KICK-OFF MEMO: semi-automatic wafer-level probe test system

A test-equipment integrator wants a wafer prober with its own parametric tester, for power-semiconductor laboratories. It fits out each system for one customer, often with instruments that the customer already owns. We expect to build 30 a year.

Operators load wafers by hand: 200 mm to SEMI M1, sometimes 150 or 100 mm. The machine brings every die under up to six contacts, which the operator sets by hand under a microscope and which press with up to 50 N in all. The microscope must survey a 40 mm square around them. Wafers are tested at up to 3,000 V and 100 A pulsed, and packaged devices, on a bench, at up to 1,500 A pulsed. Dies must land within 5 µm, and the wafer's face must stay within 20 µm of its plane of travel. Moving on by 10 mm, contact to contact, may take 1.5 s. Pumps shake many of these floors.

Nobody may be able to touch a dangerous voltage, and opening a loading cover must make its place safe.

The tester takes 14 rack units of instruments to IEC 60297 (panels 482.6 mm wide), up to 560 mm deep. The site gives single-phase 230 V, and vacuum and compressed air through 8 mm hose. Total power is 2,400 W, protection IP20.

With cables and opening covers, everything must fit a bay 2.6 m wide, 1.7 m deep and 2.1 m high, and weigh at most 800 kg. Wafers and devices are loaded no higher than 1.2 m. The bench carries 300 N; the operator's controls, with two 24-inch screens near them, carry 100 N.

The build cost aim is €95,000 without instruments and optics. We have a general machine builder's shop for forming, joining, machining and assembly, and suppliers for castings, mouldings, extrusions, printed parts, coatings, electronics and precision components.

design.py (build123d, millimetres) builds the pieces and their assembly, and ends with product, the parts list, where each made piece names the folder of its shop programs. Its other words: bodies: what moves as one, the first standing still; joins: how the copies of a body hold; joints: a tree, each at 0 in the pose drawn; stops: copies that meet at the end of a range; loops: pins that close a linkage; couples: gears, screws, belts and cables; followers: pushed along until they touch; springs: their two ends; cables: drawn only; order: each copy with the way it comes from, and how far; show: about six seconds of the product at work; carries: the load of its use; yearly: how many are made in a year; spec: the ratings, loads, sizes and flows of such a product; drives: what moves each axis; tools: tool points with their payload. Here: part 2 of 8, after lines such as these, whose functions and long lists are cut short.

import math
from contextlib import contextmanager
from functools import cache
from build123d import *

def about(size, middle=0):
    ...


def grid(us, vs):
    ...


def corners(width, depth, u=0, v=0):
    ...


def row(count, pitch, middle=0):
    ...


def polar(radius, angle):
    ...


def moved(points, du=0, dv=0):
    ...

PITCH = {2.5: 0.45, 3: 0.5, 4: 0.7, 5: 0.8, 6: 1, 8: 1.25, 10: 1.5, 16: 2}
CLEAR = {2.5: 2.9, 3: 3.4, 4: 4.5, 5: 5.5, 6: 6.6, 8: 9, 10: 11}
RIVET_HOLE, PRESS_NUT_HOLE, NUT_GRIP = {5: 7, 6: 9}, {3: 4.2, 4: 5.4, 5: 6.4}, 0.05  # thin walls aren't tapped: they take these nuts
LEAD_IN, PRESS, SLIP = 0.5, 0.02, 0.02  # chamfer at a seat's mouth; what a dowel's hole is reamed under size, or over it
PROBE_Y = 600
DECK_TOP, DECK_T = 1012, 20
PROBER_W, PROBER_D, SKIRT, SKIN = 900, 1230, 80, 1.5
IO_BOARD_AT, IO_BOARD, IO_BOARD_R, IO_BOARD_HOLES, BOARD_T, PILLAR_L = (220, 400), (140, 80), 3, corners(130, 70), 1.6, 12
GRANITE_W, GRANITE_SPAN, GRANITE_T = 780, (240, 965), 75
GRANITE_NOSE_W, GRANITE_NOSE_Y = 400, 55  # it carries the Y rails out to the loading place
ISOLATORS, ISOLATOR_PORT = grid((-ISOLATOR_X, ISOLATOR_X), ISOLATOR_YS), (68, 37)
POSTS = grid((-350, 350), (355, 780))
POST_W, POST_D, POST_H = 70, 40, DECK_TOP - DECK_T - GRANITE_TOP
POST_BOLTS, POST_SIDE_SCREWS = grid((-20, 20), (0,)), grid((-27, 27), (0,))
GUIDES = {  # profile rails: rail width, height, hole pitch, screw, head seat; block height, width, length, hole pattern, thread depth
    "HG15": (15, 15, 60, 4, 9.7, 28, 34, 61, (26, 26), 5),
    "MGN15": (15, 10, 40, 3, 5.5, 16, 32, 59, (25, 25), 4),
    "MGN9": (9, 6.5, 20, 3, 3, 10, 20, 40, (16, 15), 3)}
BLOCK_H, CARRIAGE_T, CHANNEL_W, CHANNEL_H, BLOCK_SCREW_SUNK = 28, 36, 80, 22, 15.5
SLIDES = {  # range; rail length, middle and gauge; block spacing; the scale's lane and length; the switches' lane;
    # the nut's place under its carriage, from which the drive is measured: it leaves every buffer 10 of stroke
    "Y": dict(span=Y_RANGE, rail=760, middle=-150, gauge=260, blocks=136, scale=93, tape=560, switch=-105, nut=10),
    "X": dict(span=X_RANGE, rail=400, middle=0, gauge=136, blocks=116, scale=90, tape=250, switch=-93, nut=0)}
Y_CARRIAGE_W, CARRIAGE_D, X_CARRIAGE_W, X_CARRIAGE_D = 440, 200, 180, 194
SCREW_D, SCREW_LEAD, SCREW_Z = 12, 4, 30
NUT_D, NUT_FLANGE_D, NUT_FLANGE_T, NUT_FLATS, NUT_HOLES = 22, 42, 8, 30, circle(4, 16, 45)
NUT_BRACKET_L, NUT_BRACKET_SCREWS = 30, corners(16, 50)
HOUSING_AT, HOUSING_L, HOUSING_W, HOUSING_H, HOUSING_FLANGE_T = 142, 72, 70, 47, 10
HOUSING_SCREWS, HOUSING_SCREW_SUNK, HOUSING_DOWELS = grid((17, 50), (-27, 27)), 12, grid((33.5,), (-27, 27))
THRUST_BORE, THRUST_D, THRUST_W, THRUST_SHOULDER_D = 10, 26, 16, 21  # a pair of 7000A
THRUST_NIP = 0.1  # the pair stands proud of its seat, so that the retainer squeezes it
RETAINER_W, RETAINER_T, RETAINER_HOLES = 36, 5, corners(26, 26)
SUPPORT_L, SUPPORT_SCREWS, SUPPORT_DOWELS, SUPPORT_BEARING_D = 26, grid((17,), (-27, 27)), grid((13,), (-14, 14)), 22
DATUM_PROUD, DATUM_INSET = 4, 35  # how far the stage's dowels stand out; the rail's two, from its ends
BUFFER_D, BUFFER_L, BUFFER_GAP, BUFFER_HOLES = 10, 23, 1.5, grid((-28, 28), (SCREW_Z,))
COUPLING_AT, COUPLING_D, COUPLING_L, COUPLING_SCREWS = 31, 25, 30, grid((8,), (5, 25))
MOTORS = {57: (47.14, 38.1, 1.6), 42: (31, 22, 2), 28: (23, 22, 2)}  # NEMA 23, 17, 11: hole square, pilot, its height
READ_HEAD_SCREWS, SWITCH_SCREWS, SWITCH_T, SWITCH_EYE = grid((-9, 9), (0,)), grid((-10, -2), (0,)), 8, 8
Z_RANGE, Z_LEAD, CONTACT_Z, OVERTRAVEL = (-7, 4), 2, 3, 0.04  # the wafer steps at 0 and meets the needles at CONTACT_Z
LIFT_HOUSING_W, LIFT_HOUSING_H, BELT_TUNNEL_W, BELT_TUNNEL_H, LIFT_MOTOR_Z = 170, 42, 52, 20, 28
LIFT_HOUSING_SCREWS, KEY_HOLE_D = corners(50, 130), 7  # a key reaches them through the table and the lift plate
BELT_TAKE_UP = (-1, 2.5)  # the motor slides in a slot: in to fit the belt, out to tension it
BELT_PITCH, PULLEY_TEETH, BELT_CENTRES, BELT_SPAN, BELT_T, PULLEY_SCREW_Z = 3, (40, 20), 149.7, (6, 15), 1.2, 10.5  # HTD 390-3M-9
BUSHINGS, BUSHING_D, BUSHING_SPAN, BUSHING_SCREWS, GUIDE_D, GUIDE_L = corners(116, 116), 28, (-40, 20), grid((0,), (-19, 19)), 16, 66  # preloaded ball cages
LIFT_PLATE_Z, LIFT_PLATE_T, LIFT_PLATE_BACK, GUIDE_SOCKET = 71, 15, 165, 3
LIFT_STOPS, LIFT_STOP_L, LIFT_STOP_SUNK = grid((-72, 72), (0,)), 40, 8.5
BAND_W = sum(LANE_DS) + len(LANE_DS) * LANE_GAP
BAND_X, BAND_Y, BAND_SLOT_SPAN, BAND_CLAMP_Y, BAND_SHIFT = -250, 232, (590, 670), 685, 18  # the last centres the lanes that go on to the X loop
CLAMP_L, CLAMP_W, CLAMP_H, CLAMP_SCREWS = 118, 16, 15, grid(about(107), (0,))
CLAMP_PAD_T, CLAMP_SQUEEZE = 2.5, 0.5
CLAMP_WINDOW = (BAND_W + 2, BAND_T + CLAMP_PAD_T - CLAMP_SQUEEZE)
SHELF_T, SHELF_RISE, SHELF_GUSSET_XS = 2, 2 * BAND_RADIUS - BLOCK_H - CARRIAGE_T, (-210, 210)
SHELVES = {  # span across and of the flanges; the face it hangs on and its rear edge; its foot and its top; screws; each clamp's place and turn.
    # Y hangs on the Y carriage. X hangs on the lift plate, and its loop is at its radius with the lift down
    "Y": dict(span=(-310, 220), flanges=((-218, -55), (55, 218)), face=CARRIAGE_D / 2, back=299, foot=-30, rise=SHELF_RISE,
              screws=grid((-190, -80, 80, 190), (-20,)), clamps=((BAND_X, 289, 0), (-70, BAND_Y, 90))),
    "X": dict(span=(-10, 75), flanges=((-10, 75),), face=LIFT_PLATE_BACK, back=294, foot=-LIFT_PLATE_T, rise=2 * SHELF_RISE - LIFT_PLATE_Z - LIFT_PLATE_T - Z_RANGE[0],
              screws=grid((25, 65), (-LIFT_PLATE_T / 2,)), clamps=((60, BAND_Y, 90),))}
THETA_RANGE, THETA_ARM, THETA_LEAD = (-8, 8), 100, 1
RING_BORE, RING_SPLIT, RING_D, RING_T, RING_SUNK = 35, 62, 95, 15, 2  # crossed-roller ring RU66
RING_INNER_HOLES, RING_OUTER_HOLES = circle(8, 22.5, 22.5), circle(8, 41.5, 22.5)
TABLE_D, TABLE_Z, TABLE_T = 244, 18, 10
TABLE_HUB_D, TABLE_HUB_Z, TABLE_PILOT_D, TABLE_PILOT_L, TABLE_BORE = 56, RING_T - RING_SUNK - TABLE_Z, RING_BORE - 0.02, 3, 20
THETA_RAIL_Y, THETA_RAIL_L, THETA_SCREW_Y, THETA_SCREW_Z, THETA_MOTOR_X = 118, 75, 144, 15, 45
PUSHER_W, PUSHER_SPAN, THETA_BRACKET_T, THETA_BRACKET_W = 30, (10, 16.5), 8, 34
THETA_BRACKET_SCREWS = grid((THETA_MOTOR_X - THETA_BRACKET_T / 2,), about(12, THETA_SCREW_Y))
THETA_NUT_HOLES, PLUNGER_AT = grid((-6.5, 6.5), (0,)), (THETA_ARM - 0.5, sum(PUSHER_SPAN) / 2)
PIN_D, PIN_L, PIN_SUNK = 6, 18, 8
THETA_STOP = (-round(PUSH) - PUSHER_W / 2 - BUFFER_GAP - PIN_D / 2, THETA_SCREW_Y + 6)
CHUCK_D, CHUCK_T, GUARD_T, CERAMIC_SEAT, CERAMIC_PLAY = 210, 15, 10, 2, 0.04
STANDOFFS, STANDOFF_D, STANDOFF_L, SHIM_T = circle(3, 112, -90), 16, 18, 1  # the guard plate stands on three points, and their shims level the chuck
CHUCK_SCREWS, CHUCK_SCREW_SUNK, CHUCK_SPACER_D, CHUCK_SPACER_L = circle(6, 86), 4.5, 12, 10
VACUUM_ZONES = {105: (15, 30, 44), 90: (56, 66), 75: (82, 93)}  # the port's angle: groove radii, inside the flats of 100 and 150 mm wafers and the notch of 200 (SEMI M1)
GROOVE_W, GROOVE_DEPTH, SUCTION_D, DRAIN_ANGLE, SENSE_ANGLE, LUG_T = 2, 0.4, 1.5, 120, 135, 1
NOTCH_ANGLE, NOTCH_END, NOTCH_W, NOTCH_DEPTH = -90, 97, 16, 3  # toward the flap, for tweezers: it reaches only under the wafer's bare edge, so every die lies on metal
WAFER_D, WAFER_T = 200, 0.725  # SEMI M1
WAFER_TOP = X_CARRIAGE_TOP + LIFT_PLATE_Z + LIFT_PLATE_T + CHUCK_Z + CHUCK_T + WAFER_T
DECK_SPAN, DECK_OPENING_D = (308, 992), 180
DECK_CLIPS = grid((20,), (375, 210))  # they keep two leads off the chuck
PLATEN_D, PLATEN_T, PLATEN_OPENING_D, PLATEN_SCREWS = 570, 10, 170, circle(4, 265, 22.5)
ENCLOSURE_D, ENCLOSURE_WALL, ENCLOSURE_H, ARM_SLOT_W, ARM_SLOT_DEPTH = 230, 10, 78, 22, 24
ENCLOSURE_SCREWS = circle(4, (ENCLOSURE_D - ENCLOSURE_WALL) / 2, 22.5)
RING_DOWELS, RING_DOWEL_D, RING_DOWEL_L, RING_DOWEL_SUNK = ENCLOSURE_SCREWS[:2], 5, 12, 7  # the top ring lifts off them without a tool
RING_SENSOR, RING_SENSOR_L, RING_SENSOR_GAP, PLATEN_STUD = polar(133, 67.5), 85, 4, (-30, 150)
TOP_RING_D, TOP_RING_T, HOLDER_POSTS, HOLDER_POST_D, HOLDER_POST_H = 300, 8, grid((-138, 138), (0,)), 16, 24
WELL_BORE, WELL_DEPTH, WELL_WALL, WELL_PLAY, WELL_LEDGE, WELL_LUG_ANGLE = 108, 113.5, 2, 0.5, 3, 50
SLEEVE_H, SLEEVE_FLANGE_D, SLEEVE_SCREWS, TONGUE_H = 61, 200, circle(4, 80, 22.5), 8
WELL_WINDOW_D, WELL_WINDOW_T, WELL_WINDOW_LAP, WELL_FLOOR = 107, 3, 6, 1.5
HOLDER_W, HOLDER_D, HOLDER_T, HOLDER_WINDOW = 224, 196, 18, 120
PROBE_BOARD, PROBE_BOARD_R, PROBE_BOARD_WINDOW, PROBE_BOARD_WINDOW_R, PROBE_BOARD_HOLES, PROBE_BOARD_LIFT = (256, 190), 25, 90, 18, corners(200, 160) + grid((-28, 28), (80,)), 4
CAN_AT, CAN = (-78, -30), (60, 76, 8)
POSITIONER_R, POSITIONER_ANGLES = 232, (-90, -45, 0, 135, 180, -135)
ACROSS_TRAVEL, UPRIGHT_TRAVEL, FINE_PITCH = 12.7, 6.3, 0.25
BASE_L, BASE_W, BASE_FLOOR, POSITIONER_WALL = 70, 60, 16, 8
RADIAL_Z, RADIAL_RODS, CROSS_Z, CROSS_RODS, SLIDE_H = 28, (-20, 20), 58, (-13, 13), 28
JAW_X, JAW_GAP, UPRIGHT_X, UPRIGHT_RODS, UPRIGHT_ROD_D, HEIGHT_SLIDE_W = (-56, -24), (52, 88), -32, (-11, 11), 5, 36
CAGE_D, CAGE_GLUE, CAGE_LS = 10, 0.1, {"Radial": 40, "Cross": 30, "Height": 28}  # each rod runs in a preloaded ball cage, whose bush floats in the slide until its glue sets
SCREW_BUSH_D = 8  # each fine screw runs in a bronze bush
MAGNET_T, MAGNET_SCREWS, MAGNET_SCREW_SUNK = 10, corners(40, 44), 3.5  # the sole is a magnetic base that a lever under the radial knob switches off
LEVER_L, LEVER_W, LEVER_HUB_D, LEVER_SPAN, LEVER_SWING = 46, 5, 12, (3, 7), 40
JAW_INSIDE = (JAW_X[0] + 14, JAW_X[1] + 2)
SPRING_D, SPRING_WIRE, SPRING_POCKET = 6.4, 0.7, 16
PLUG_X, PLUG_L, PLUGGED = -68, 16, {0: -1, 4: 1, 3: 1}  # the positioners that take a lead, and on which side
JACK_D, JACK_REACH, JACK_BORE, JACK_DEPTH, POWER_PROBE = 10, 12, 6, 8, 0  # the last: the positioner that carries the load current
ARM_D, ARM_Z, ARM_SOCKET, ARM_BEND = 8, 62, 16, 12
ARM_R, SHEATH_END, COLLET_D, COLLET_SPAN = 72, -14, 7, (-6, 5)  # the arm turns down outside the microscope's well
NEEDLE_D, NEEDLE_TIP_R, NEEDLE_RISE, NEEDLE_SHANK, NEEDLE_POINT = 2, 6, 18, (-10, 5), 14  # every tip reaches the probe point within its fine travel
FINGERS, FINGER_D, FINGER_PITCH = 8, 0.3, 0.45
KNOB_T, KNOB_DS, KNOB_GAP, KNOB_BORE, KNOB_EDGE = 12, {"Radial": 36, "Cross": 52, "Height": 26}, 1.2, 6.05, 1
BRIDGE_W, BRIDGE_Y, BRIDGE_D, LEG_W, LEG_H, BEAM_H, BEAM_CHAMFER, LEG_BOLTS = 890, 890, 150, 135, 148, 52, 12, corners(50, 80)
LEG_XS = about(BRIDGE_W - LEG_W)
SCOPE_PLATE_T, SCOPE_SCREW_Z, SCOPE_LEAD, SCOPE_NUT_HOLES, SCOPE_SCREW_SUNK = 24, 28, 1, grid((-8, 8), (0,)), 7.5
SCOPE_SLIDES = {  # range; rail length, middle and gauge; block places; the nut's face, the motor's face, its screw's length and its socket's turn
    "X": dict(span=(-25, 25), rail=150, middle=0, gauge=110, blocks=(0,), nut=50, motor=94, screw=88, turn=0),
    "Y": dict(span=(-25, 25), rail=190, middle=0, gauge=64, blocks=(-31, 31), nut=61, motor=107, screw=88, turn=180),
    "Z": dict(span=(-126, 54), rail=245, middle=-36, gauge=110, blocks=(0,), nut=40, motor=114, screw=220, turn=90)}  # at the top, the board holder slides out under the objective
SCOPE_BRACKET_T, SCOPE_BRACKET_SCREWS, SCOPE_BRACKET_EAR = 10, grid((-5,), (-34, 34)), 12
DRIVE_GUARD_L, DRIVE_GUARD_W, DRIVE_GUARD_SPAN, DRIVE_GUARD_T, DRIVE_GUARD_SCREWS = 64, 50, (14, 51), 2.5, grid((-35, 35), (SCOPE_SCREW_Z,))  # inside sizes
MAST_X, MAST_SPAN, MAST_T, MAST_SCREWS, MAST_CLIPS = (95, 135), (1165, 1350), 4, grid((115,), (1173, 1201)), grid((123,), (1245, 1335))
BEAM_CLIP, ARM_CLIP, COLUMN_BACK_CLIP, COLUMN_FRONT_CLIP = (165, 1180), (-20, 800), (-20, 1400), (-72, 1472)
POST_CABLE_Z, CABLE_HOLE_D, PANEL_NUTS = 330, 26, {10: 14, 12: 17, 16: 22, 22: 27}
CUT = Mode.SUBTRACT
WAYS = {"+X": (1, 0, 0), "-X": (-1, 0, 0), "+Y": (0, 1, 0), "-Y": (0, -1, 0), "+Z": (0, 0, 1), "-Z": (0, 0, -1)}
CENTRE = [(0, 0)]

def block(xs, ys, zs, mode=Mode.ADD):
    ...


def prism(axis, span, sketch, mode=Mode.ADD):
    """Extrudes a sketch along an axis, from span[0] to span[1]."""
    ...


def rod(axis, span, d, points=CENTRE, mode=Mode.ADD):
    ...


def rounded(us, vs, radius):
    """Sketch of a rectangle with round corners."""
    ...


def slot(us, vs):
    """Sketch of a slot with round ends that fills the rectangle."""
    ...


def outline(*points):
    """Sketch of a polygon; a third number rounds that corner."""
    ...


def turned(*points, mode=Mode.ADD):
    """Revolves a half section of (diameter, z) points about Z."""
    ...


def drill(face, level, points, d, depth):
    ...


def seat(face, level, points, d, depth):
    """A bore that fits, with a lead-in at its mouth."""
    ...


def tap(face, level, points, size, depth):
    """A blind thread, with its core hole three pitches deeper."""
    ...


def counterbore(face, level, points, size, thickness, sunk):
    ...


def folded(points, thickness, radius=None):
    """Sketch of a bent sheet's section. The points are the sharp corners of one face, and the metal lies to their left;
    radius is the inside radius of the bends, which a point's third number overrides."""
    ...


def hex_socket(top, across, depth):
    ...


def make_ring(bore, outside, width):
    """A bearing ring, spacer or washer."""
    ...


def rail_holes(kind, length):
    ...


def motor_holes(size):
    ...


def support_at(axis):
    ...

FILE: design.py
@cache
def make_ball_screw(thread_l, drive_end, far_journal):
    """z = 0 is the shoulder on the thrust bearings, and the driven end points up."""
    with BuildPart() as part:
        rod("Z", (-thread_l, 0), SCREW_D)
        rod("Z", (0, THRUST_W + 8), THRUST_BORE)
        rod("Z", (0, drive_end), 8)
        rod("Z", (-thread_l - far_journal, 0), 8.004)  # k5
    return part.part


@cache
def make_ball_nut(length, hole_d):
    with BuildPart() as part:
        rod("Z", (-NUT_FLANGE_T, 0), NUT_FLANGE_D)
        block(about(NUT_FLANGE_D), about(NUT_FLATS), (-NUT_FLANGE_T, 0), Mode.INTERSECT)
        rod("Z", (0, length - NUT_FLANGE_T), NUT_D)
        rod("Z", (-NUT_FLANGE_T, length), SCREW_D + 0.06, mode=CUT)
        drill("+Z", 0, NUT_HOLES, hole_d, NUT_FLANGE_T)
    return part.part


@cache
def make_coupling():
    with BuildPart() as part:
        rod("Z", (0, COUPLING_L), COUPLING_D)
        for z in row(3, 3, COUPLING_L / 2):  # bellows
            turned((COUPLING_D - 6, z - 0.7), (COUPLING_D, z - 0.7), (COUPLING_D, z + 0.7), (COUPLING_D - 6, z + 0.7), mode=CUT)
        rod("Z", (0, COUPLING_L), 8, mode=CUT)
        for hub in ((0, 10), (COUPLING_L - 10, COUPLING_L)):
            block((0, COUPLING_D), about(1), hub, CUT)
        drill("+Y", COUPLING_D / 2, COUPLING_SCREWS, 3, COUPLING_D)
        drill("+Y", COUPLING_D / 2, COUPLING_SCREWS, CLEAR[3], COUPLING_D / 2)
        drill("+Y", COUPLING_D / 2, COUPLING_SCREWS, 6, COUPLING_D / 2 - 4)
    return part.part


@cache
def make_buffer():
    with BuildPart() as part:
        turned((0, -5), (4, -5), (4, 0), (BUFFER_D, 0), (BUFFER_D, BUFFER_L, 2), (0, BUFFER_L))
    return part.part


@cache
def make_scale(length):
    with BuildPart() as part:
        block(about(length), about(8), (0, 0.5))
    return part.part


@cache
def make_read_head():
    with BuildPart() as part:
        prism("Z", (1.3, BLOCK_H), rounded(about(36), about(13), 2))
        drill("+Z", BLOCK_H, READ_HEAD_SCREWS, 4, 7)
    return part.part


@cache
def make_home_switch():
    with BuildPart() as part:
        prism("Z", (0, SWITCH_T), rounded(about(30), about(10), 1.5))
        drill("+Z", SWITCH_T, SWITCH_SCREWS, 3.2, SWITCH_T)
        drill("+Z", SWITCH_T, [(SWITCH_EYE, 0)], 5, 0.5)
    return part.part


# ---------------------------------------------------------------- X and Y stage
def slide_holes(axis):
    """What a slide needs tapped in the face that carries it: thread size and points, in the slide's own x and y."""
    slide = SLIDES[axis]
    rails = [(slide["middle"] + x, y) for x, _ in rail_holes("HG15", slide["rail"]) for y in about(slide["gauge"])]
    feet = moved(HOUSING_SCREWS, HOUSING_AT) + [(support_at(axis) - x, y) for x, y in SUPPORT_SCREWS]
    return {4: rails, 6: moved(feet, slide["nut"]), 3: [p for at in switch_places(axis) for p in moved(SWITCH_SCREWS, *at)]}


def slide_dowels(axis):
    """In the face that carries a slide: the master rail is pushed against two, and two set each end of the screw."""
    slide = SLIDES[axis]
    datum = grid(about(slide["rail"] - 2 * DATUM_INSET, slide["middle"]), ((slide["gauge"] - GUIDES["HG15"][0] - PIN_D) / 2,))
    return datum + moved(moved(HOUSING_DOWELS, HOUSING_AT) + [(support_at(axis) - x, y) for x, y in SUPPORT_DOWELS], slide["nut"])


def block_dowels(axis):
    """Under a carriage: it is pushed against the master rail's two blocks."""
    slide = SLIDES[axis]
    return grid(about(slide["blocks"]), ((slide["gauge"] - GUIDES["HG15"][6] - PIN_D) / 2,))


def switch_places(axis):
    """The carriage's edge comes over an eye halfway between the end of the range and the buffer."""
    slide, length = SLIDES[axis], CARRIAGE_D if axis == "Y" else X_CARRIAGE_W
    return [(end + math.copysign((length + BUFFER_GAP) / 2, end) - SWITCH_EYE, slide["switch"]) for end in slide["span"]]


def carriage_holes(axis):
    slide = SLIDES[axis]
    return [p for at in corners(slide["blocks"], slide["gauge"]) for p in corners(*GUIDES["HG15"][8], *at)] + moved(READ_HEAD_SCREWS, 0, slide["scale"])


def quarter_turn(points, y=0):
    """The Y slide's points in the machine's x and y."""
    return [(-v, u + y) for u, v in points]


def granite_inserts():
    inserts = {size: quarter_turn(points, PROBE_Y) for size, points in slide_holes("Y").items()}
    return {**inserts, 4: inserts[4] + moved(CLAMP_SCREWS, BAND_X, BAND_CLAMP_Y)}


@cache
def make_granite_base():
    with BuildPart() as part:
        block(about(GRANITE_W), GRANITE_SPAN, (-GRANITE_T, 0))
        block(about(GRANITE_NOSE_W), (GRANITE_NOSE_Y, GRANITE_SPAN[0]), (-GRANITE_T, 0))
        drill("+Z", 0, quarter_turn(slide_dowels("Y"), PROBE_Y), PIN_D + SLIP, PIN_L - DATUM_PROUD)
        for size, points in granite_inserts().items():
            drill("+Z", 0, points, size, 14)
        prism("Z", (-GRANITE_T, 0), rounded(about(CLAMP_L, BAND_X), BAND_SLOT_SPAN, 10), CUT)
        counterbore("+Z", 0, ISOLATORS, 10, GRANITE_T, 12)
        counterbore("-Z", -GRANITE_T, [p for at in POSTS for p in moved(POST_BOLTS, *at)], 8, GRANITE_T, 11)
    return part.part


@cache
def make_deck_post():
    with BuildPart() as part:
        block(about(POST_W), about(POST_D), (0, POST_H))
        tap("-Z", 0, POST_BOLTS, 8, 19)
        tap("+Z", POST_H, CENTRE, 10, 20)
        tap("+Z", POST_H, POST_SIDE_SCREWS, 5, 13)
    return part.part


@cache
def make_screw_housing():
    """Thrust bearings at x = 0, then the coupling's bay, then the motor's flange."""
    axis, flange = [(0, SCREW_Z)], HOUSING_L - HOUSING_FLANGE_T
    with BuildPart() as part:
        block((0, HOUSING_L), about(HOUSING_W), (0, HOUSING_H))
        block((flange, HOUSING_L), about(HOUSING_W), (0, 2 * SCREW_Z))
        prism("Z", (12, HOUSING_H), rounded((THRUST_W + 6, flange), about(38), 6.5), CUT)
        seat("-X", 0, axis, THRUST_D, THRUST_W - THRUST_NIP)
        drill("-X", 0, axis, THRUST_SHOULDER_D, THRUST_W + 10)
        seat("+X", HOUSING_L, axis, MOTORS[57][1] + 0.2, 3)  # the coupling takes up the play
        drill("+X", HOUSING_L, axis, 30, HOUSING_FLANGE_T + 4)
        tap("-X", 0, moved(RETAINER_HOLES, 0, SCREW_Z), 4, 9)
        tap("-X", 0, BUFFER_HOLES, 4, 7)
        drill("+X", HOUSING_L, [p for p in moved(motor_holes(57), 0, SCREW_Z) if p[1] > SCREW_Z], 4, HOUSING_FLANGE_T)
        tap("+X", HOUSING_L, [p for p in moved(motor_holes(57), 0, SCREW_Z) if p[1] < SCREW_Z], 4, 9)
        counterbore("+Z", HOUSING_H, HOUSING_SCREWS, 6, HOUSING_H, HOUSING_SCREW_SUNK)
        drill("-Z", 0, HOUSING_DOWELS, PIN_D + SLIP, 2 * DATUM_PROUD)
    return part.part


@cache
def make_bearing_retainer():
    with BuildPart() as part:
        prism("Z", (0, RETAINER_T), rounded(about(RETAINER_W), about(RETAINER_W), 4))
        drill("+Z", RETAINER_T, CENTRE, THRUST_SHOULDER_D, RETAINER_T)
        drill("+Z", RETAINER_T, RETAINER_HOLES, CLEAR[4], RETAINER_T)
    return part.part


@cache
def make_screw_support():
    with BuildPart() as part:
        block((0, SUPPORT_L), about(HOUSING_W), (0, HOUSING_H))
        seat("-X", 0, [(0, SCREW_Z)], SUPPORT_BEARING_D + 0.02, 9)  # the outer ring floats
        drill("-X", 0, [(0, SCREW_Z)], 17, SUPPORT_L)
        tap("-X", 0, BUFFER_HOLES, 4, 7)
        counterbore("+Z", HOUSING_H, SUPPORT_SCREWS, 6, HOUSING_H, HOUSING_SCREW_SUNK)
        drill("-Z", 0, SUPPORT_DOWELS, PIN_D + SLIP, 2 * DATUM_PROUD)
    return part.part


@cache
def make_nut_bracket():
    """About the screw's axis."""
    top = BLOCK_H + CHANNEL_H - SCREW_Z
    with BuildPart() as part:
        block(about(NUT_BRACKET_L), about(HOUSING_W), (-17, top))
        seat("-X", -NUT_BRACKET_L / 2, CENTRE, NUT_D + 0.1, NUT_BRACKET_L)
        tap("-X", -NUT_BRACKET_L / 2, NUT_HOLES, 4, 10)
        tap("+Z", top, NUT_BRACKET_SCREWS, 5, 10)
    return part.part


@cache
def make_y_carriage():
    """z = 0 is its top, which carries the X slide."""
    with BuildPart() as part:
        prism("Z", (-CARRIAGE_T, 0), rounded(about(Y_CARRIAGE_W), about(CARRIAGE_D), 5))
        block(about(CHANNEL_W), about(CARRIAGE_D), (-CARRIAGE_T, CHANNEL_H - CARRIAGE_T), CUT)
        counterbore("+Z", 0, quarter_turn(carriage_holes("Y")), 4, CARRIAGE_T, BLOCK_SCREW_SUNK)
        counterbore("+Z", 0, quarter_turn(NUT_BRACKET_SCREWS, SLIDES["Y"]["nut"]), 5, CARRIAGE_T, 6)
        for size, points in slide_holes("X").items():
            tap("+Z", 0, [p for p in points if abs(p[0]) > CHANNEL_W / 2], size, {3: 8, 4: 12, 6: 12}[size])
        drill("+Z", 0, [p for p in slide_holes("X")[4] if abs(p[0]) < CHANNEL_W / 2], 4, CARRIAGE_T)
        drill("+Z", 0, slide_dowels("X"), PIN_D - PRESS, PIN_L)
        drill("-Z", -CARRIAGE_T, quarter_turn(block_dowels("Y")), PIN_D - PRESS, PIN_L)
        tap("+Y", CARRIAGE_D / 2, SHELVES["Y"]["screws"], 4, 8)
    return part.part


@cache
def make_x_carriage():
    with BuildPart() as part:
        prism("Z", (-CARRIAGE_T, 0), rounded(about(X_CARRIAGE_W), about(X_CARRIAGE_D), 5))
        block(about(X_CARRIAGE_W), about(CHANNEL_W), (-CARRIAGE_T, CHANNEL_H - CARRIAGE_T), CUT)
        counterbore("+Z", 0, carriage_holes("X"), 4, CARRIAGE_T, BLOCK_SCREW_SUNK)
        counterbore("+Z", 0, NUT_BRACKET_SCREWS, 5, CARRIAGE_T, 6)
        tap("+Z", 0, LIFT_HOUSING_SCREWS, 6, 13)
        drill("-Z", -CARRIAGE_T, block_dowels("X"), PIN_D - PRESS, PIN_L)
    return part.part


def shelf_clamps(axis):
    return [Pos(x, y, SHELVES[axis]["rise"]) * Rot(0, 0, turn) for x, y, turn in SHELVES[axis]["clamps"]]


def cable_shelf(axis):
    """One loop's height over the face on which the band lies below."""
    shelf = SHELVES[axis]
    face, top = shelf["face"], shelf["rise"]
    with BuildPart() as part:
        for flange in shelf["flanges"]:
            prism("X", flange, folded([(face + 12, top), (face, top), (face, shelf["foot"])], SHELF_T))
        block(shelf["span"], (face + 2 * SHELF_T + 0.5, shelf["back"]), (top - SHELF_T, top))
        drill("-Y", face, shelf["screws"], CLEAR[4], SHELF_T)
        with Locations(*shelf_clamps(axis)):
            drill("+Z", 0, CLAMP_SCREWS, PRESS_NUT_HOLE[4], SHELF_T)
    return part.part


@cache
def make_y_cable_shelf():
    return cable_shelf("Y")


@cache
def make_x_cable_shelf():
    return cable_shelf("X")


@cache
def make_shelf_gusset():
    """Between the Y shelf's flange and its underside."""
    shelf = SHELVES["Y"]
    front, back, foot, top = shelf["face"] + SHELF_T, shelf["back"] - 5, shelf["foot"] + 2, shelf["rise"] - SHELF_T
    with BuildPart() as part:
        prism("X", about(SHELF_T), outline((front, foot), (front, top - 4), (front + 4, top), (back, top), (back, top - 10, 5), (front + 10, foot, 5)))
    return part.part


@cache
def make_cable_clamp():
    with BuildPart() as part:
        block(about(CLAMP_L), about(CLAMP_W), (0, CLAMP_H))
        block(about(CLAMP_WINDOW[0]), about(CLAMP_W), (0, CLAMP_WINDOW[1]), CUT)
        drill("+Z", CLAMP_H, CLAMP_SCREWS, CLEAR[4], CLAMP_H)
    return part.part


@cache
def make_clamp_pad():
    """In the clamp's roof: the band sinks into it as the clamp is screwed down."""
    with BuildPart() as part:
        block(about(BAND_W), about(CLAMP_W), (CLAMP_WINDOW[1] - CLAMP_PAD_T, CLAMP_WINDOW[1]))
    return part.part


# ---------------------------------------------------------------- Chuck lift
def pulley_d(teeth):
    return teeth * BELT_PITCH / math.pi - 0.76


@cache
def make_lift_housing():
    half, top, end = LIFT_HOUSING_W / 2, LIFT_HOUSING_H, -BELT_CENTRES - 28
    arm, pilot, motor = BELT_TUNNEL_W / 2 + 7, MOTORS[42][1] + 0.2, sum(BELT_TAKE_UP) / 2 - BELT_CENTRES
    with BuildPart() as part:
        prism("Z", (0, top), outline((half, -half, 8), (half, half, 8), (-half, half, 8), (-half, arm, 12), (end, arm, 8), (end, -arm, 8), (-half, -arm, 12), (-half, -half, 8)))
        block((end, -half - 25), about(2 * arm), (LIFT_MOTOR_Z, top), CUT)
        prism("Z", (0, BELT_TUNNEL_H), rounded((end + 5, 28), about(BELT_TUNNEL_W), 8.5), CUT)
        seat("+Z", top, CENTRE, THRUST_D, THRUST_W - THRUST_NIP)
        drill("+Z", top, CENTRE, THRUST_SHOULDER_D, top)
        seat("+Z", top, BUSHINGS, BUSHING_D + 0.02, top)
        tap("+Z", top, RETAINER_HOLES + [p for at in BUSHINGS for p in moved(BUSHING_SCREWS, *at)], 4, 10)
        tap("+Z", top, LIFT_STOPS, 6, 13)
        counterbore("+Z", top, LIFT_HOUSING_SCREWS, 6, top, 7)
        prism("Z", (BELT_TUNNEL_H, LIFT_MOTOR_Z), slot(about(pilot + BELT_TAKE_UP[1] - BELT_TAKE_UP[0], motor), about(pilot)), CUT)
        drill("+Z", LIFT_MOTOR_Z, moved(motor_holes(42), motor), CLEAR[6], LIFT_MOTOR_Z)
        for x, face in ((0, half), (-BELT_CENTRES, arm)):  # key access to the pulleys' set screws
            drill("-Y", -face, [(x, PULLEY_SCREW_Z)], 7, face - BELT_TUNNEL_W / 2)
    return part.part


@cache
def make_pulley(teeth, bore):
    with BuildPart() as part:
        rod("Z", (3, 17), pulley_d(teeth))
        for flange in ((BELT_SPAN[0] - 2, BELT_SPAN[0] - 1), (BELT_SPAN[1] + 0.5, BELT_SPAN[1] + 1.5)):
            rod("Z", flange, pulley_d(teeth) + 3.5)
        rod("Z", (3, 17), bore, mode=CUT)
        drill("-Y", -pulley_d(teeth) / 2, [(0, PULLEY_SCREW_Z)], 3, pulley_d(teeth) / 2)
    return part.part


@cache
def make_lift_belt():
    big, small = (pulley_d(teeth) / 2 for teeth in PULLEY_TEETH)
    slant = math.degrees(math.asin((big - small) / BELT_CENTRES))
    with BuildPart() as part:
        with BuildSketch(Plane.XY.offset(BELT_SPAN[0])):
            for extra, mode in ((BELT_T, Mode.ADD), (0.02, CUT)):
                a, b = polar(big + extra, 90 + slant), moved([polar(small + extra, 90 + slant)], -BELT_CENTRES)[0]
                with BuildLine():
                    Line(a, b)
                    ThreePointArc(b, (-BELT_CENTRES - small - extra, 0), (b[0], -b[1]))
                    Line((b[0], -b[1]), (a[0], -a[1]))
                    ThreePointArc((a[0], -a[1]), (big + extra, 0), a)
                make_face(mode=mode)
        extrude(amount=BELT_SPAN[1] - BELT_SPAN[0])
    return part.part


@cache
def make_ball_bushing():
    """z = 0 is the flange's underside. Its balls are preloaded on the shaft, so it has no play."""
    with BuildPart() as part:
        prism("Z", (0, 6), slot(about(BUSHING_D + 2), about(BUSHING_D + 20)))
        rod("Z", BUSHING_SPAN, BUSHING_D)
        rod("Z", BUSHING_SPAN, GUIDE_D, mode=CUT)
        drill("+Z", 6, BUSHING_SCREWS, CLEAR[4], 6)
    return part.part


@cache
def make_guide_shaft():
    with BuildPart() as part:
        rod("Z", (-GUIDE_L, 0), GUIDE_D)
        chamfer(part.edges().filter_by(GeomType.CIRCLE), LEAD_IN)
        drill("+Z", 0, CENTRE, 6, 14)
    return part.part


@cache
def make_lift_stop():
    with BuildPart() as part:
        turned((0, -11), (6, -11), (6, 0), (8, 0), (8, LIFT_STOP_L), (13, LIFT_STOP_L), (13, LIFT_STOP_L + 5.5), (0, LIFT_STOP_L + 5.5))
        hex_socket(LIFT_STOP_L + 5.5, 4, 3.3)
    return part.part


@cache
def make_lift_plate():
    """z = 0 is its top."""
    half, thick = LIFT_HOUSING_W / 2, LIFT_PLATE_T
    with BuildPart() as part:
        prism("Z", (-thick, 0), rounded((-half, half), (-half, LIFT_PLATE_BACK), 8))
        seat("+Z", 0, CENTRE, RING_D + 0.03, RING_SUNK)
        drill("+Z", 0, CENTRE, RING_SPLIT + 6, RING_SUNK + 2)
        seat("-Z", -thick, CENTRE, NUT_D + 0.1, thick)
        counterbore("+Z", 0, NUT_HOLES, 4, thick, 7)
        drill("+Z", 0, RING_OUTER_HOLES, 4, thick)
        counterbore("+Z", 0, BUSHINGS, 6, thick, 6.5)
        seat("-Z", -thick, BUSHINGS, GUIDE_D + 0.02, GUIDE_SOCKET)
        drill("+Z", 0, LIFT_STOPS, 9, thick)
        drill("+Z", 0, LIFT_STOPS, 15, LIFT_STOP_SUNK)
        tap("+Z", 0, moved(rail_holes("MGN9", THETA_RAIL_L), 0, THETA_RAIL_Y), 3, 8.5)
        drill("+Z", 0, THETA_BRACKET_SCREWS, CLEAR[2.5], thick)
        drill("+Z", 0, LIFT_HOUSING_SCREWS, KEY_HOLE_D, thick)
        drill("+Z", 0, [THETA_STOP], PIN_D - PRESS, thick)
        tap("+Y", LIFT_PLATE_BACK, SHELVES["X"]["screws"], 4, 8)
    return part.part


# ---------------------------------------------------------------- Theta and chuck
@cache
def make_theta_outer_ring():
    with BuildPart() as part:
        turned((RING_SPLIT + 0.06, 0), (RING_D, 0), (RING_D, RING_T), (RING_SPLIT + 0.06, RING_T), (RING_SPLIT + 0.06, 11), (RING_SPLIT + 7.06, RING_T / 2), (RING_SPLIT + 0.06, 4))
        counterbore("+Z", RING_T, RING_OUTER_HOLES, 4, RING_T, 4.4)
    return part.part


@cache
def make_theta_inner_ring():
    with BuildPart() as part:
        turned((RING_BORE, 0), (RING_SPLIT, 0), (RING_SPLIT, 4), (RING_SPLIT + 7, RING_T / 2), (RING_SPLIT, 11), (RING_SPLIT, RING_T), (RING_BORE, RING_T))
        drill("+Z", RING_T, RING_INNER_HOLES, 4, RING_T)
    return part.part


def rim_tap(d, thickness, angle, size):
    """A thread for a lug on a disc's rim."""
    with Locations(Rot(0, 0, angle)):
        tap("+X", d / 2, [(0, thickness / 2)], size, 2.25 * size)


@cache
def make_theta_table():
    """z = 0 is its underside; the hub stands on the inner ring, and its pilot enters the ring's bore."""
    hub, pilot, end = TABLE_HUB_Z, TABLE_PILOT_D, TABLE_HUB_Z - TABLE_PILOT_L
    with BuildPart() as part:
        turned((TABLE_BORE, end), (pilot - 2 * LEAD_IN, end), (pilot, end + LEAD_IN), (pilot, hub), (TABLE_HUB_D, hub), (TABLE_HUB_D, 0), (TABLE_D, 0), (TABLE_D, TABLE_T), (TABLE_BORE, TABLE_T))
        counterbore("+Z", TABLE_T, RING_INNER_HOLES, 4, TABLE_T - hub, 5)
        seat("+Z", TABLE_T, STANDOFFS, STANDOFF_D + CERAMIC_PLAY, CERAMIC_SEAT)
        drill("+Z", TABLE_T, STANDOFFS, 6, TABLE_T)
        drill("+Z", TABLE_T, [(0, THETA_ARM)], PIN_D - PRESS, TABLE_T)
        drill("+Z", TABLE_T, LIFT_HOUSING_SCREWS, KEY_HOLE_D, TABLE_T)
        rim_tap(TABLE_D, TABLE_T, DRAIN_ANGLE, 4)  # earth
    return part.part


@cache
def make_theta_pusher():
    """z = 0 is the lift plate's top and y = 0 the lead screw. The fork takes the table's pin."""
    fork, rail = THETA_ARM - THETA_SCREW_Y, THETA_RAIL_Y - THETA_SCREW_Y
    with BuildPart() as part:
        block(about(PUSHER_W), (fork - 8, 12), PUSHER_SPAN)
        block(about(PUSHER_W), about(24), about(22, THETA_SCREW_Z))
        prism("Z", PUSHER_SPAN, slot(about(PIN_D + 0.04), (fork - 16, fork + 6)), CUT)
        counterbore("+Z", PUSHER_SPAN[1], corners(*GUIDES["MGN9"][8], 0, rail), 3, PUSHER_SPAN[1], 3.2)
        drill("+X", PUSHER_W / 2, [(0, THETA_SCREW_Z)], 8.1, PUSHER_W)
        tap("+X", PUSHER_W / 2, moved(THETA_NUT_HOLES, 0, THETA_SCREW_Z), 2.5, 7)
        drill("+X", PUSHER_W / 2, moved([PLUNGER_AT], -THETA_SCREW_Y), 4, PUSHER_W / 2)
    return part.part


@cache
def make_spring_plunger():
    """z = 0 is the ball's tip."""
    with BuildPart() as part:
        turned((0, 0), (1, 0), (2.4, 0.6), (3.2, 0.6), (4, 1), (4, 9.6), (0, 9.6))
        hex_socket(9.6, 2, 2)
    return part.part


@cache
def make_theta_nut():
    with BuildPart() as part:
        turned((5.06, -8), (8, -8), (8, 0), (18, 0), (18, 3), (5.06, 3))
        drill("+Z", 3, THETA_NUT_HOLES, CLEAR[2.5], 3)
    return part.part


@cache
def make_theta_motor_bracket():
    """x = 0 is the motor's face, z = 0 the lift plate's top."""
    axis = [(0, THETA_SCREW_Z)]
    with BuildPart() as part:
        block((-THETA_BRACKET_T, 0), about(THETA_BRACKET_W), (0, 2 * THETA_SCREW_Z + 1))
        seat("+X", 0, axis, MOTORS[28][1] + 0.05, 2.3)
        drill("+X", 0, axis, 6, THETA_BRACKET_T)
        drill("+X", 0, moved(motor_holes(28), *axis[0]), CLEAR[2.5], THETA_BRACKET_T)
        tap("-Z", 0, moved(THETA_BRACKET_SCREWS, -THETA_MOTOR_X, -THETA_SCREW_Y), 2.5, 6.5)
    return part.part

@cache
def make_guard_plate():
    with BuildPart() as part:
        rod("Z", (0, GUARD_T), TABLE_D)
        seat("-Z", 0, STANDOFFS, STANDOFF_D + CERAMIC_PLAY, CERAMIC_SEAT)
        drill("+Z", GUARD_T, STANDOFFS, CLEAR[6], GUARD_T)
        seat("+Z", GUARD_T, CHUCK_SCREWS, CHUCK_SPACER_D + CERAMIC_PLAY, CERAMIC_SEAT)
        counterbore("-Z", 0, CHUCK_SCREWS, 4, GUARD_T, CHUCK_SCREW_SUNK)
        rim_tap(TABLE_D, GUARD_T, DRAIN_ANGLE, 3)
    return part.part


@cache
def make_chuck_top():
    """Three vacuum zones: each has ring grooves, a channel that links them, and a drilling to its port on the rim."""
    groove = (CHUCK_T - GROOVE_DEPTH, CHUCK_T)
    with BuildPart() as part:
        rod("Z", (0, CHUCK_T), CHUCK_D)
        for angle, radii in VACUUM_ZONES.items():
            for radius in radii:
                turned(*((2 * radius + w, z) for w, z in ((-GROOVE_W, groove[0]), (GROOVE_W, groove[0]), (GROOVE_W, groove[1]), (-GROOVE_W, groove[1]))), mode=CUT)
            with Locations(Rot(0, 0, angle)):
                block((radii[0], radii[-1]), about(GROOVE_W), groove, CUT)
                drill("+Z", CHUCK_T, [(radii[-1], 0)], SUCTION_D, CHUCK_T / 2)
                drill("+X", CHUCK_D / 2, [(0, CHUCK_T / 2)], 6 - PITCH[6], CHUCK_D / 2 - radii[-1] + 1)
                drill("+X", CHUCK_D / 2, [(0, CHUCK_T / 2)], 6, 7)
        extrude(Rot(0, 0, NOTCH_ANGLE) * Pos(0, 0, CHUCK_T) * slot((NOTCH_END, CHUCK_D), about(NOTCH_W)), -NOTCH_DEPTH, mode=CUT)
        seat("-Z", 0, CHUCK_SCREWS, CHUCK_SPACER_D + CERAMIC_PLAY, CERAMIC_SEAT)
        tap("-Z", CERAMIC_SEAT, CHUCK_SCREWS, 4, 8)
        for angle in (DRAIN_ANGLE, SENSE_ANGLE):
            rim_tap(CHUCK_D, CHUCK_T, angle, 4)
    return part.part


@cache
def make_cable_lug(size, width, barrel):
    with BuildPart() as part:
        prism("Z", (0, LUG_T), slot((-width / 2, 14), about(width)))
        rod("X", (7, 15), barrel, [(0, barrel / 2 + 0.2)])
        drill("+Z", LUG_T, CENTRE, size + 0.3, LUG_T)
    return part.part


@cache
def make_hose_nipple():
    with BuildPart() as part:
        turned((2.5, -5), (6, -5), (6, 0), (8, 0), (8, 3), (3.6, 3), (3.6, 6), (4.4, 6), (3.4, 9), (2.5, 9))
    return part.part


@cache
def make_wafer():
    with BuildPart() as part:
        rod("Z", (0, WAFER_T), WAFER_D)
        rod("Z", (0, WAFER_T), 2.4, [(0, -WAFER_D / 2)], CUT)  # notch
    return part.part


# ---------------------------------------------------------------- Deck and platen
def leg_bolts(y=0):
    return [p for x in LEG_XS for p in moved(LEG_BOLTS, x, y)]


@cache
def make_deck():
    """About the probe point; z = 0 is its top."""
    posts = moved(POSTS, 0, -PROBE_Y)
    with BuildPart() as part:
        prism("Z", (-DECK_T, 0), rounded(about(PROBER_W), [y - PROBE_Y for y in DECK_SPAN], 3))
        drill("+Z", 0, CENTRE, DECK_OPENING_D, DECK_T)
        drill("+Z", 0, ENCLOSURE_SCREWS, 9, 5)  # room for the heads under the platen
        drill("+Z", 0, [RING_SENSOR, PLATEN_STUD], CABLE_HOLE_D, DECK_T)
        counterbore("+Z", 0, posts, 10, DECK_T, 10.5)
        counterbore("+Z", 0, [p for at in posts for p in moved(POST_SIDE_SCREWS, *at)], 5, DECK_T, 5.5)
        counterbore("-Z", -DECK_T, PLATEN_SCREWS, 5, DECK_T, 8)
        counterbore("-Z", -DECK_T, leg_bolts(BRIDGE_Y - PROBE_Y), 8, DECK_T, 9)
        tap("-Z", -DECK_T, DECK_CLIPS, 5, 10)
    return part.part


@cache
def make_platen():
    with BuildPart() as part:
        rod("Z", (0, PLATEN_T), PLATEN_D)
        drill("+Z", PLATEN_T, CENTRE, PLATEN_OPENING_D, PLATEN_T)
        drill("+Z", PLATEN_T, PLATEN_SCREWS, 5, PLATEN_T)
        drill("+Z", PLATEN_T, ENCLOSURE_SCREWS, CLEAR[4], PLATEN_T)
        drill("+Z", PLATEN_T, [RING_SENSOR], 12, PLATEN_T)  # M12 x 1
    return part.part


@cache
def make_probe_enclosure():
    with BuildPart() as part:
        rod("Z", (0, ENCLOSURE_H), ENCLOSURE_D)
        drill("+Z", ENCLOSURE_H, CENTRE, ENCLOSURE_D - 2 * ENCLOSURE_WALL, ENCLOSURE_H)
        with Locations(*(Rot(0, 0, angle) for angle in POSITIONER_ANGLES)):
            block(about(4 * ENCLOSURE_WALL, ENCLOSURE_D / 2), about(ARM_SLOT_W), (ENCLOSURE_H - ARM_SLOT_DEPTH, ENCLOSURE_H), CUT)
        drill("+Z", ENCLOSURE_H, RING_DOWELS, RING_DOWEL_D - PRESS, RING_DOWEL_SUNK + 4)
        tap("-Z", 0, ENCLOSURE_SCREWS, 4, 9)
    return part.part


@cache
def make_top_ring():
    with BuildPart() as part:
        rod("Z", (0, TOP_RING_T), TOP_RING_D)
        drill("+Z", TOP_RING_T, CENTRE, WELL_BORE, TOP_RING_T)
        drill("+Z", TOP_RING_T, SLEEVE_SCREWS, 3, TOP_RING_T)
        drill("+Z", TOP_RING_T, RING_DOWELS, RING_DOWEL_D + 0.1, TOP_RING_T)
        drill("+Z", TOP_RING_T, [RING_SENSOR], 12.3, TOP_RING_T)
        drill("+Z", TOP_RING_T, HOLDER_POSTS, 6, TOP_RING_T)
    return part.part


CUP_D = WELL_BORE + 2 * WELL_WALL
CUP_LUG_D, SLEEVE_LEDGE_D = CUP_D + 2 * WELL_WALL, CUP_D + 2 * WELL_PLAY
SLEEVE_BORE = CUP_LUG_D + 2 * WELL_PLAY


def bayonet_lugs(inner, outer, top, start):
    section = Plane.XZ * outline((inner / 2, top - WELL_LEDGE), (outer / 2, top - WELL_LEDGE), (outer / 2, top), (inner / 2, top))
    for angle in (0, 120, 240):
        revolve(Rot(0, 0, start + angle) * section, Axis.Z, WELL_LUG_ANGLE)


@cache
def make_well_sleeve():
    """z = 0 is the top ring's underside. The cup hangs on its ledge, and its tongues shut the slots over the probe arms."""
    outside = SLEEVE_BORE + 2 * WELL_WALL
    with BuildPart() as part:
        turned((SLEEVE_BORE, 0), (SLEEVE_BORE, WELL_LEDGE - SLEEVE_H), (SLEEVE_LEDGE_D, WELL_LEDGE - SLEEVE_H), (SLEEVE_LEDGE_D, -SLEEVE_H), (outside, -SLEEVE_H), (outside, -WELL_LEDGE, 2),
               (SLEEVE_FLANGE_D, -WELL_LEDGE), (SLEEVE_FLANGE_D, 0))
        bayonet_lugs(SLEEVE_LEDGE_D, SLEEVE_BORE + WELL_WALL, -WELL_LEDGE - WELL_PLAY, 60)
        with Locations(*(Rot(0, 0, angle) for angle in POSITIONER_ANGLES)):
            block((SLEEVE_FLANGE_D / 2 - 8, ENCLOSURE_D / 2 - 1), about(ARM_SLOT_W - 2 * WELL_PLAY), (-TONGUE_H, 0))
        drill("+Z", 0, SLEEVE_SCREWS, CLEAR[3], WELL_LEDGE)
    return part.part


@cache
def make_well_cup():
    """It can't leave the sleeve. Drawn up and turned, it rests on the sleeve's lugs, and the lid then passes under the raised objective."""
    top, opening = 2 * WELL_LEDGE - SLEEVE_H, WELL_BORE - 2 * WELL_WINDOW_LAP
    with BuildPart() as part:
        turned((WELL_BORE, top), (WELL_BORE, WELL_FLOOR - WELL_DEPTH), (opening, WELL_FLOOR - WELL_DEPTH), (opening, -WELL_DEPTH), (CUP_D, -WELL_DEPTH), (CUP_D, top))
        bayonet_lugs(CUP_D - WELL_WALL, CUP_LUG_D, top, 0)
    return part.part


@cache
def make_well_window():
    with BuildPart() as part:
        rod("Z", (0, WELL_WINDOW_T), WELL_WINDOW_D)
    return part.part


def bush_section(d, length, bore, edge):
    turned((bore, 0), (d - 2 * edge, 0), (d, edge), (d, length - edge), (d - 2 * edge, length), (bore, length))


@cache
def make_holder_post():
    with BuildPart() as part:
        bush_section(HOLDER_POST_D, HOLDER_POST_H, CLEAR[6], LEAD_IN)
    return part.part


@cache
def make_board_holder():
    with BuildPart() as part:
        with BuildSketch() as plan:
            RectangleRounded(HOLDER_W, HOLDER_D, 20)
            SlotCenterToCenter(HOLDER_POSTS[1][0] * 2, 22)
            fillet([v for v in plan.vertices() if abs(abs(v.X) - HOLDER_W / 2) < 0.01 and abs(v.Y) < 12], 9)
            RectangleRounded(HOLDER_WINDOW, HOLDER_WINDOW, 15, mode=CUT)
        extrude(amount=HOLDER_T)
        drill("+Z", HOLDER_T, HOLDER_POSTS, CLEAR[6], HOLDER_T)
        tap("+Z", HOLDER_T, PROBE_BOARD_HOLES, 3, 8)
    return part.part


@cache
def make_thumb_screw():
    with BuildPart() as part:
        turned((0, -50), (6, -50), (6, 0), (12, 0), (12, 12), (16, 14), (16, 32, 3), (0, 32))
    return part.part


@cache
def make_probe_board():
    with BuildPart() as part:
        prism("Z", (0, BOARD_T), rounded(about(PROBE_BOARD[0]), about(PROBE_BOARD[1]), PROBE_BOARD_R))
        prism("Z", (0, BOARD_T), rounded(about(PROBE_BOARD_WINDOW), about(PROBE_BOARD_WINDOW), PROBE_BOARD_WINDOW_R), CUT)
        drill("+Z", BOARD_T, PROBE_BOARD_HOLES, 3.2, BOARD_T)
    return part.part


@cache
def make_screening_can():
    width, depth, height = CAN
    with BuildPart() as part:
        prism("Z", (0, height), rounded(about(width), about(depth), 1.5))
        prism("Z", (0, height - 0.5), rounded(about(width - 1), about(depth - 1), 1), CUT)
    return part.part


# ---------------------------------------------------------------- Positioners
RADIAL_HALF = BASE_L / 2 - POSITIONER_WALL - ACROSS_TRAVEL / 2
CROSS_HALF = BASE_W / 2 - POSITIONER_WALL - ACROSS_TRAVEL / 2
HEIGHT_SPAN = (JAW_GAP[0] + UPRIGHT_TRAVEL / 2, JAW_GAP[1] - UPRIGHT_TRAVEL / 2)


def fork_holes(face, levels, rods, rod_d, screw):
    """In a fork's two walls, whose outer faces lie at levels: the rods slip in from the screw's side."""
    seat(face, levels[0], rods, rod_d + SLIP, POSITIONER_WALL)
    seat(face, levels[0], [screw], SCREW_BUSH_D + SLIP, POSITIONER_WALL)
    drill(face, levels[1] + sum(WAYS[face]) * POSITIONER_WALL, rods, rod_d + SLIP, POSITIONER_WALL)


@cache
def make_positioner_base():
    top = RADIAL_Z + 10
    with BuildPart() as part:
        prism("Z", (MAGNET_T, top), rounded(about(BASE_L), about(BASE_W), 2))
        block(about(BASE_L - 2 * POSITIONER_WALL), about(BASE_W), (BASE_FLOOR, top), CUT)
        fork_holes("+X", (BASE_L / 2, -BASE_L / 2), grid(RADIAL_RODS, (RADIAL_Z,)), 6, (0, RADIAL_Z))
        counterbore("+Z", BASE_FLOOR, MAGNET_SCREWS, 3, BASE_FLOOR - MAGNET_T, MAGNET_SCREW_SUNK)
    return part.part


@cache
def make_radial_slide():
    shoulder = RADIAL_Z + SLIDE_H / 2
    with BuildPart() as part:
        block(about(2 * RADIAL_HALF), about(BASE_W), (BASE_FLOOR + 1, CROSS_Z + 10))
        block(about(2 * RADIAL_HALF), about(BASE_W - 2 * POSITIONER_WALL), (shoulder, CROSS_Z + 10), CUT)
        seat("-X", -RADIAL_HALF, grid(RADIAL_RODS, (RADIAL_Z,)), CAGE_D + CAGE_GLUE, 2 * RADIAL_HALF)
        drill("-X", -RADIAL_HALF, [(0, RADIAL_Z)], 7, SPRING_POCKET)
        fork_holes("-Y", about(BASE_W), grid(CROSS_RODS, (CROSS_Z,)), 6, (0, CROSS_Z))
    return part.part


@cache
def make_cross_slide():
    low, high = JAW_GAP[0] - POSITIONER_WALL, JAW_GAP[1] + POSITIONER_WALL
    nose, back = JAW_INSIDE
    with BuildPart() as part:
        prism("Y", about(2 * CROSS_HALF), outline((nose, low, 1), (20, low, 1), (20, low + SLIDE_H, 3), (-6, low + SLIDE_H, 5.5), (-6, high, 3), (nose, high, 1), (nose, JAW_GAP[1]), (back, JAW_GAP[1]),
                                                 (back, JAW_GAP[0]), (nose, JAW_GAP[0])))
        seat("+Y", CROSS_HALF, grid(CROSS_RODS, (CROSS_Z,)), CAGE_D + CAGE_GLUE, 2 * CROSS_HALF)
        drill("+Y", CROSS_HALF, [(0, CROSS_Z)], 7, SPRING_POCKET)
        fork_holes("+Z", (high, low), grid((UPRIGHT_X,), UPRIGHT_RODS), UPRIGHT_ROD_D, (UPRIGHT_X, 0))
    return part.part


@cache
def make_height_slide():
    with BuildPart() as part:
        prism("Z", HEIGHT_SPAN, rounded((JAW_X[0], JAW_X[1] - 1), about(HEIGHT_SLIDE_W), 2))
        seat("-Z", HEIGHT_SPAN[0], grid((UPRIGHT_X,), UPRIGHT_RODS), CAGE_D + CAGE_GLUE, HEIGHT_SPAN[1] - HEIGHT_SPAN[0])
        drill("-Z", HEIGHT_SPAN[0], [(UPRIGHT_X, 0)], 7, SPRING_POCKET)
        drill("-X", JAW_X[0], [(0, ARM_Z)], ARM_D + 0.05, ARM_SOCKET)
        drill("+Z", HEIGHT_SPAN[1], [(JAW_X[0] + ARM_SOCKET / 2, 0)], 4, HEIGHT_SPAN[1] - ARM_Z)
    return part.part


@cache
def make_knob(d):
    with BuildPart() as part:
        bush_section(d, KNOB_T, KNOB_BORE, KNOB_EDGE)
        drill("+X", d / 2, [(0, KNOB_T / 2)], 3, d / 2)
        drill("+X", d / 2, [(0, KNOB_T / 2)], CLEAR[3], d / 2 - 9)
    return part.part


def make_radial_knob():
    return make_knob(KNOB_DS["Radial"])


def make_cross_knob():
    return make_knob(KNOB_DS["Cross"])


def make_height_knob():
    return make_knob(KNOB_DS["Height"])


@cache
def make_magnetic_base():
    """Its lever swings in a slot toward the radial knob."""
    half, room = LEVER_SWING / 2, (LEVER_SPAN[0] - 0.05, LEVER_SPAN[1] + 0.05)
    root = polar(LEVER_W / 2 + 0.02, 90 + half)
    end = moved([polar(LEVER_L, half)], *root)[0]
    with BuildPart() as part:
        prism("Z", (0, MAGNET_T), rounded(about(BASE_L), about(BASE_W), 2))
        rod("Z", room, LEVER_HUB_D + 0.1, mode=CUT)
        prism("Z", room, outline((root[0], -root[1]), (end[0], -end[1]), end, root), CUT)
        drill("+Z", MAGNET_T, MAGNET_SCREWS, 3, 7)
    return part.part


@cache
def make_magnet_lever():
    with BuildPart() as part:
        rod("Z", LEVER_SPAN, LEVER_HUB_D)
        prism("Z", LEVER_SPAN, slot((0, LEVER_L), about(LEVER_W)))
    return part.part


def fine_screw_length(travel):
    return 5 * math.ceil((travel + POSITIONER_WALL + KNOB_GAP + KNOB_T) / 5)


@cache
def make_fine_screw(length):
    with BuildPart() as part:
        turned((0, 0), (2, 0), (6, 2), (6, length), (0, length))
    return part.part


@cache
def make_return_spring(travel=ACROSS_TRAVEL):
    return make_ring(SPRING_D - 2 * SPRING_WIRE, SPRING_D, SPRING_POCKET + travel / 2)


def make_height_spring():
    return make_return_spring(UPRIGHT_TRAVEL)


NEEDLE_TIP_Z = WAFER_TOP + CONTACT_Z
ARM_DROP_X, COLLET_Z = ARM_R - POSITIONER_R, NEEDLE_TIP_Z + NEEDLE_RISE - DECK_TOP - PLATEN_T


@cache
def make_probe_arm():
    """In the positioner's frame: the sheath with a shrouded jack on each side, then an insulating nose, then the collet.
    Only the collet is live, and it hangs below the deck."""
    root, drop = JAW_X[0] + ARM_SOCKET, [(ARM_DROP_X, 0)]
    with BuildPart() as part:
        with BuildLine(Plane.XZ) as sheath:
            FilletPolyline((root, ARM_Z), (ARM_DROP_X, ARM_Z), (ARM_DROP_X, SHEATH_END), radius=ARM_BEND)
        with BuildSketch(Plane.YZ.offset(root)), Locations((0, ARM_Z)):
            Circle(ARM_D / 2)
        sweep(path=sheath.wire())
        rod("Y", about(2 * JACK_REACH), JACK_D, [(PLUG_X, ARM_Z)])
        for face in ("+Y", "-Y"):
            drill(face, sum(WAYS[face]) * JACK_REACH, [(PLUG_X, ARM_Z)], JACK_BORE, JACK_DEPTH)
        rod("Z", (COLLET_Z, SHEATH_END), ARM_D - 2, drop)
        rod("Z", [COLLET_Z + z for z in COLLET_SPAN], COLLET_D, drop)
        drill("+X", ARM_DROP_X + COLLET_D / 2, [(0, COLLET_Z)], NEEDLE_D + 0.05, COLLET_D)
        drill("-Z", COLLET_Z + COLLET_SPAN[0], drop, 3, -COLLET_SPAN[0])
    return part.part


@cache
def make_lead_plug():
    """z = 0 is its shoulder; its pin lies deep in the insulating nose."""
    with BuildPart() as part:
        turned((0, 1 - JACK_DEPTH), (JACK_BORE - 1, 1 - JACK_DEPTH), (JACK_BORE, 2 - JACK_DEPTH), (JACK_BORE, 0), (JACK_D, 0), (JACK_D, PLUG_L, 2), (0, PLUG_L))
    return part.part


NEEDLE_KNEE = Vector(ARM_R + NEEDLE_SHANK[0] - NEEDLE_TIP_R, 0, NEEDLE_RISE)
NEEDLE_ROOT = Plane(NEEDLE_KNEE.normalized() * NEEDLE_POINT, (0, 1, 0), -NEEDLE_KNEE)  # where the point begins; z runs to the tip


def needle_shank():
    """The tip is the origin."""
    with BuildLine(Plane.XZ) as wire:
        FilletPolyline((NEEDLE_ROOT.origin.X, NEEDLE_ROOT.origin.Z), (NEEDLE_KNEE.X, NEEDLE_RISE), (ARM_R + NEEDLE_SHANK[1] - NEEDLE_TIP_R, NEEDLE_RISE), radius=8)
    return wire.wire()


def needle(fingers):
    path = needle_shank()
    with BuildPart() as part:
        with BuildSketch(NEEDLE_ROOT):
            Circle(NEEDLE_D / 2)
        sweep(path=path)
        with Locations(NEEDLE_ROOT.location):
            if fingers:
                block(about(fingers * FINGER_PITCH + 0.6), about(NEEDLE_D + 0.4), (-1, 4))
                rod("Z", (0, NEEDLE_POINT - 0.35), FINGER_D, grid(row(fingers, FINGER_PITCH), (0,)))
            else:
                Cone(NEEDLE_D / 2, 0.01, NEEDLE_POINT, align=(Align.CENTER, Align.CENTER, Align.MIN))
    return part.part


@cache
def make_needle():
    return needle(0)


@cache
def make_power_probe():
    return needle(FINGERS)


# ---------------------------------------------------------------- Bridge and microscope
def scope_slide_holes(axis):
    slide = SCOPE_SLIDES[axis]
    return {3: [(slide["middle"] + x, y) for x, _ in rail_holes("MGN15", slide["rail"]) for y in about(slide["gauge"])], 4: moved(SCOPE_BRACKET_SCREWS, slide["motor"])}


def scope_stop(axis):
    """A pin beside the rail stops the block at the far end, as the motor's bracket stops the nut at the near end."""
    slide = SCOPE_SLIDES[axis]
    return [(slide["span"][0] + slide["blocks"][0] - GUIDES["MGN15"][7] / 2 - BUFFER_GAP - PIN_D / 2, slide["gauge"] / 2 - 12)]


def scope_block_screws(axis):
    slide = SCOPE_SLIDES[axis]
    return [p for at in grid(slide["blocks"], about(slide["gauge"])) for p in corners(*GUIDES["MGN15"][8], *at)]


def scope_carriage(axis, xs, ys, bore_depth):
    """A microscope slide's plate in the slide's own frame, with the holes for its blocks and its nut."""
    low, face = GUIDES["MGN15"][5], SCOPE_SLIDES[axis]["nut"]
    block((xs, face), ys, (low, low + SCOPE_PLATE_T))
    counterbore("+Z", low + SCOPE_PLATE_T, scope_block_screws(axis), 3, SCOPE_PLATE_T, SCOPE_SCREW_SUNK)
    drill("+X", face, [(0, SCOPE_SCREW_Z)], 10.3, bore_depth)
    tap("+X", face, moved(SCOPE_NUT_HOLES, 0, SCOPE_SCREW_Z), 3, 8)
    if axis != "Z":
        tap("+X", face, DRIVE_GUARD_SCREWS, 4, 9)
    return low + SCOPE_PLATE_T


@cache
def make_bridge_leg():
    with BuildPart() as part:
        block(about(LEG_W), about(BRIDGE_D), (0, LEG_H))
        tap("+Z", LEG_H, LEG_BOLTS, 8, 20)
        tap("-Z", 0, LEG_BOLTS, 8, 20)
    return part.part


@cache
def make_bridge_beam():
    """z = 0 is its top."""
    with BuildPart() as part:
        block(about(BRIDGE_W), about(BRIDGE_D), (-BEAM_H, 0))
        chamfer(part.edges().filter_by(Axis.Y).group_by(Axis.Z)[-1], BEAM_CHAMFER)
        counterbore("+Z", 0, leg_bolts(), 8, BEAM_H, 18)
        for size, points in scope_slide_holes("X").items():
            tap("+Z", 0, points, size, 10)
        drill("+Z", 0, scope_stop("X"), PIN_D - PRESS, PIN_SUNK + 4)
        tap("+Y", BRIDGE_D / 2, moved([*MAST_SCREWS, BEAM_CLIP], 0, -BEAM_TOP), 5, 12)
    return part.part
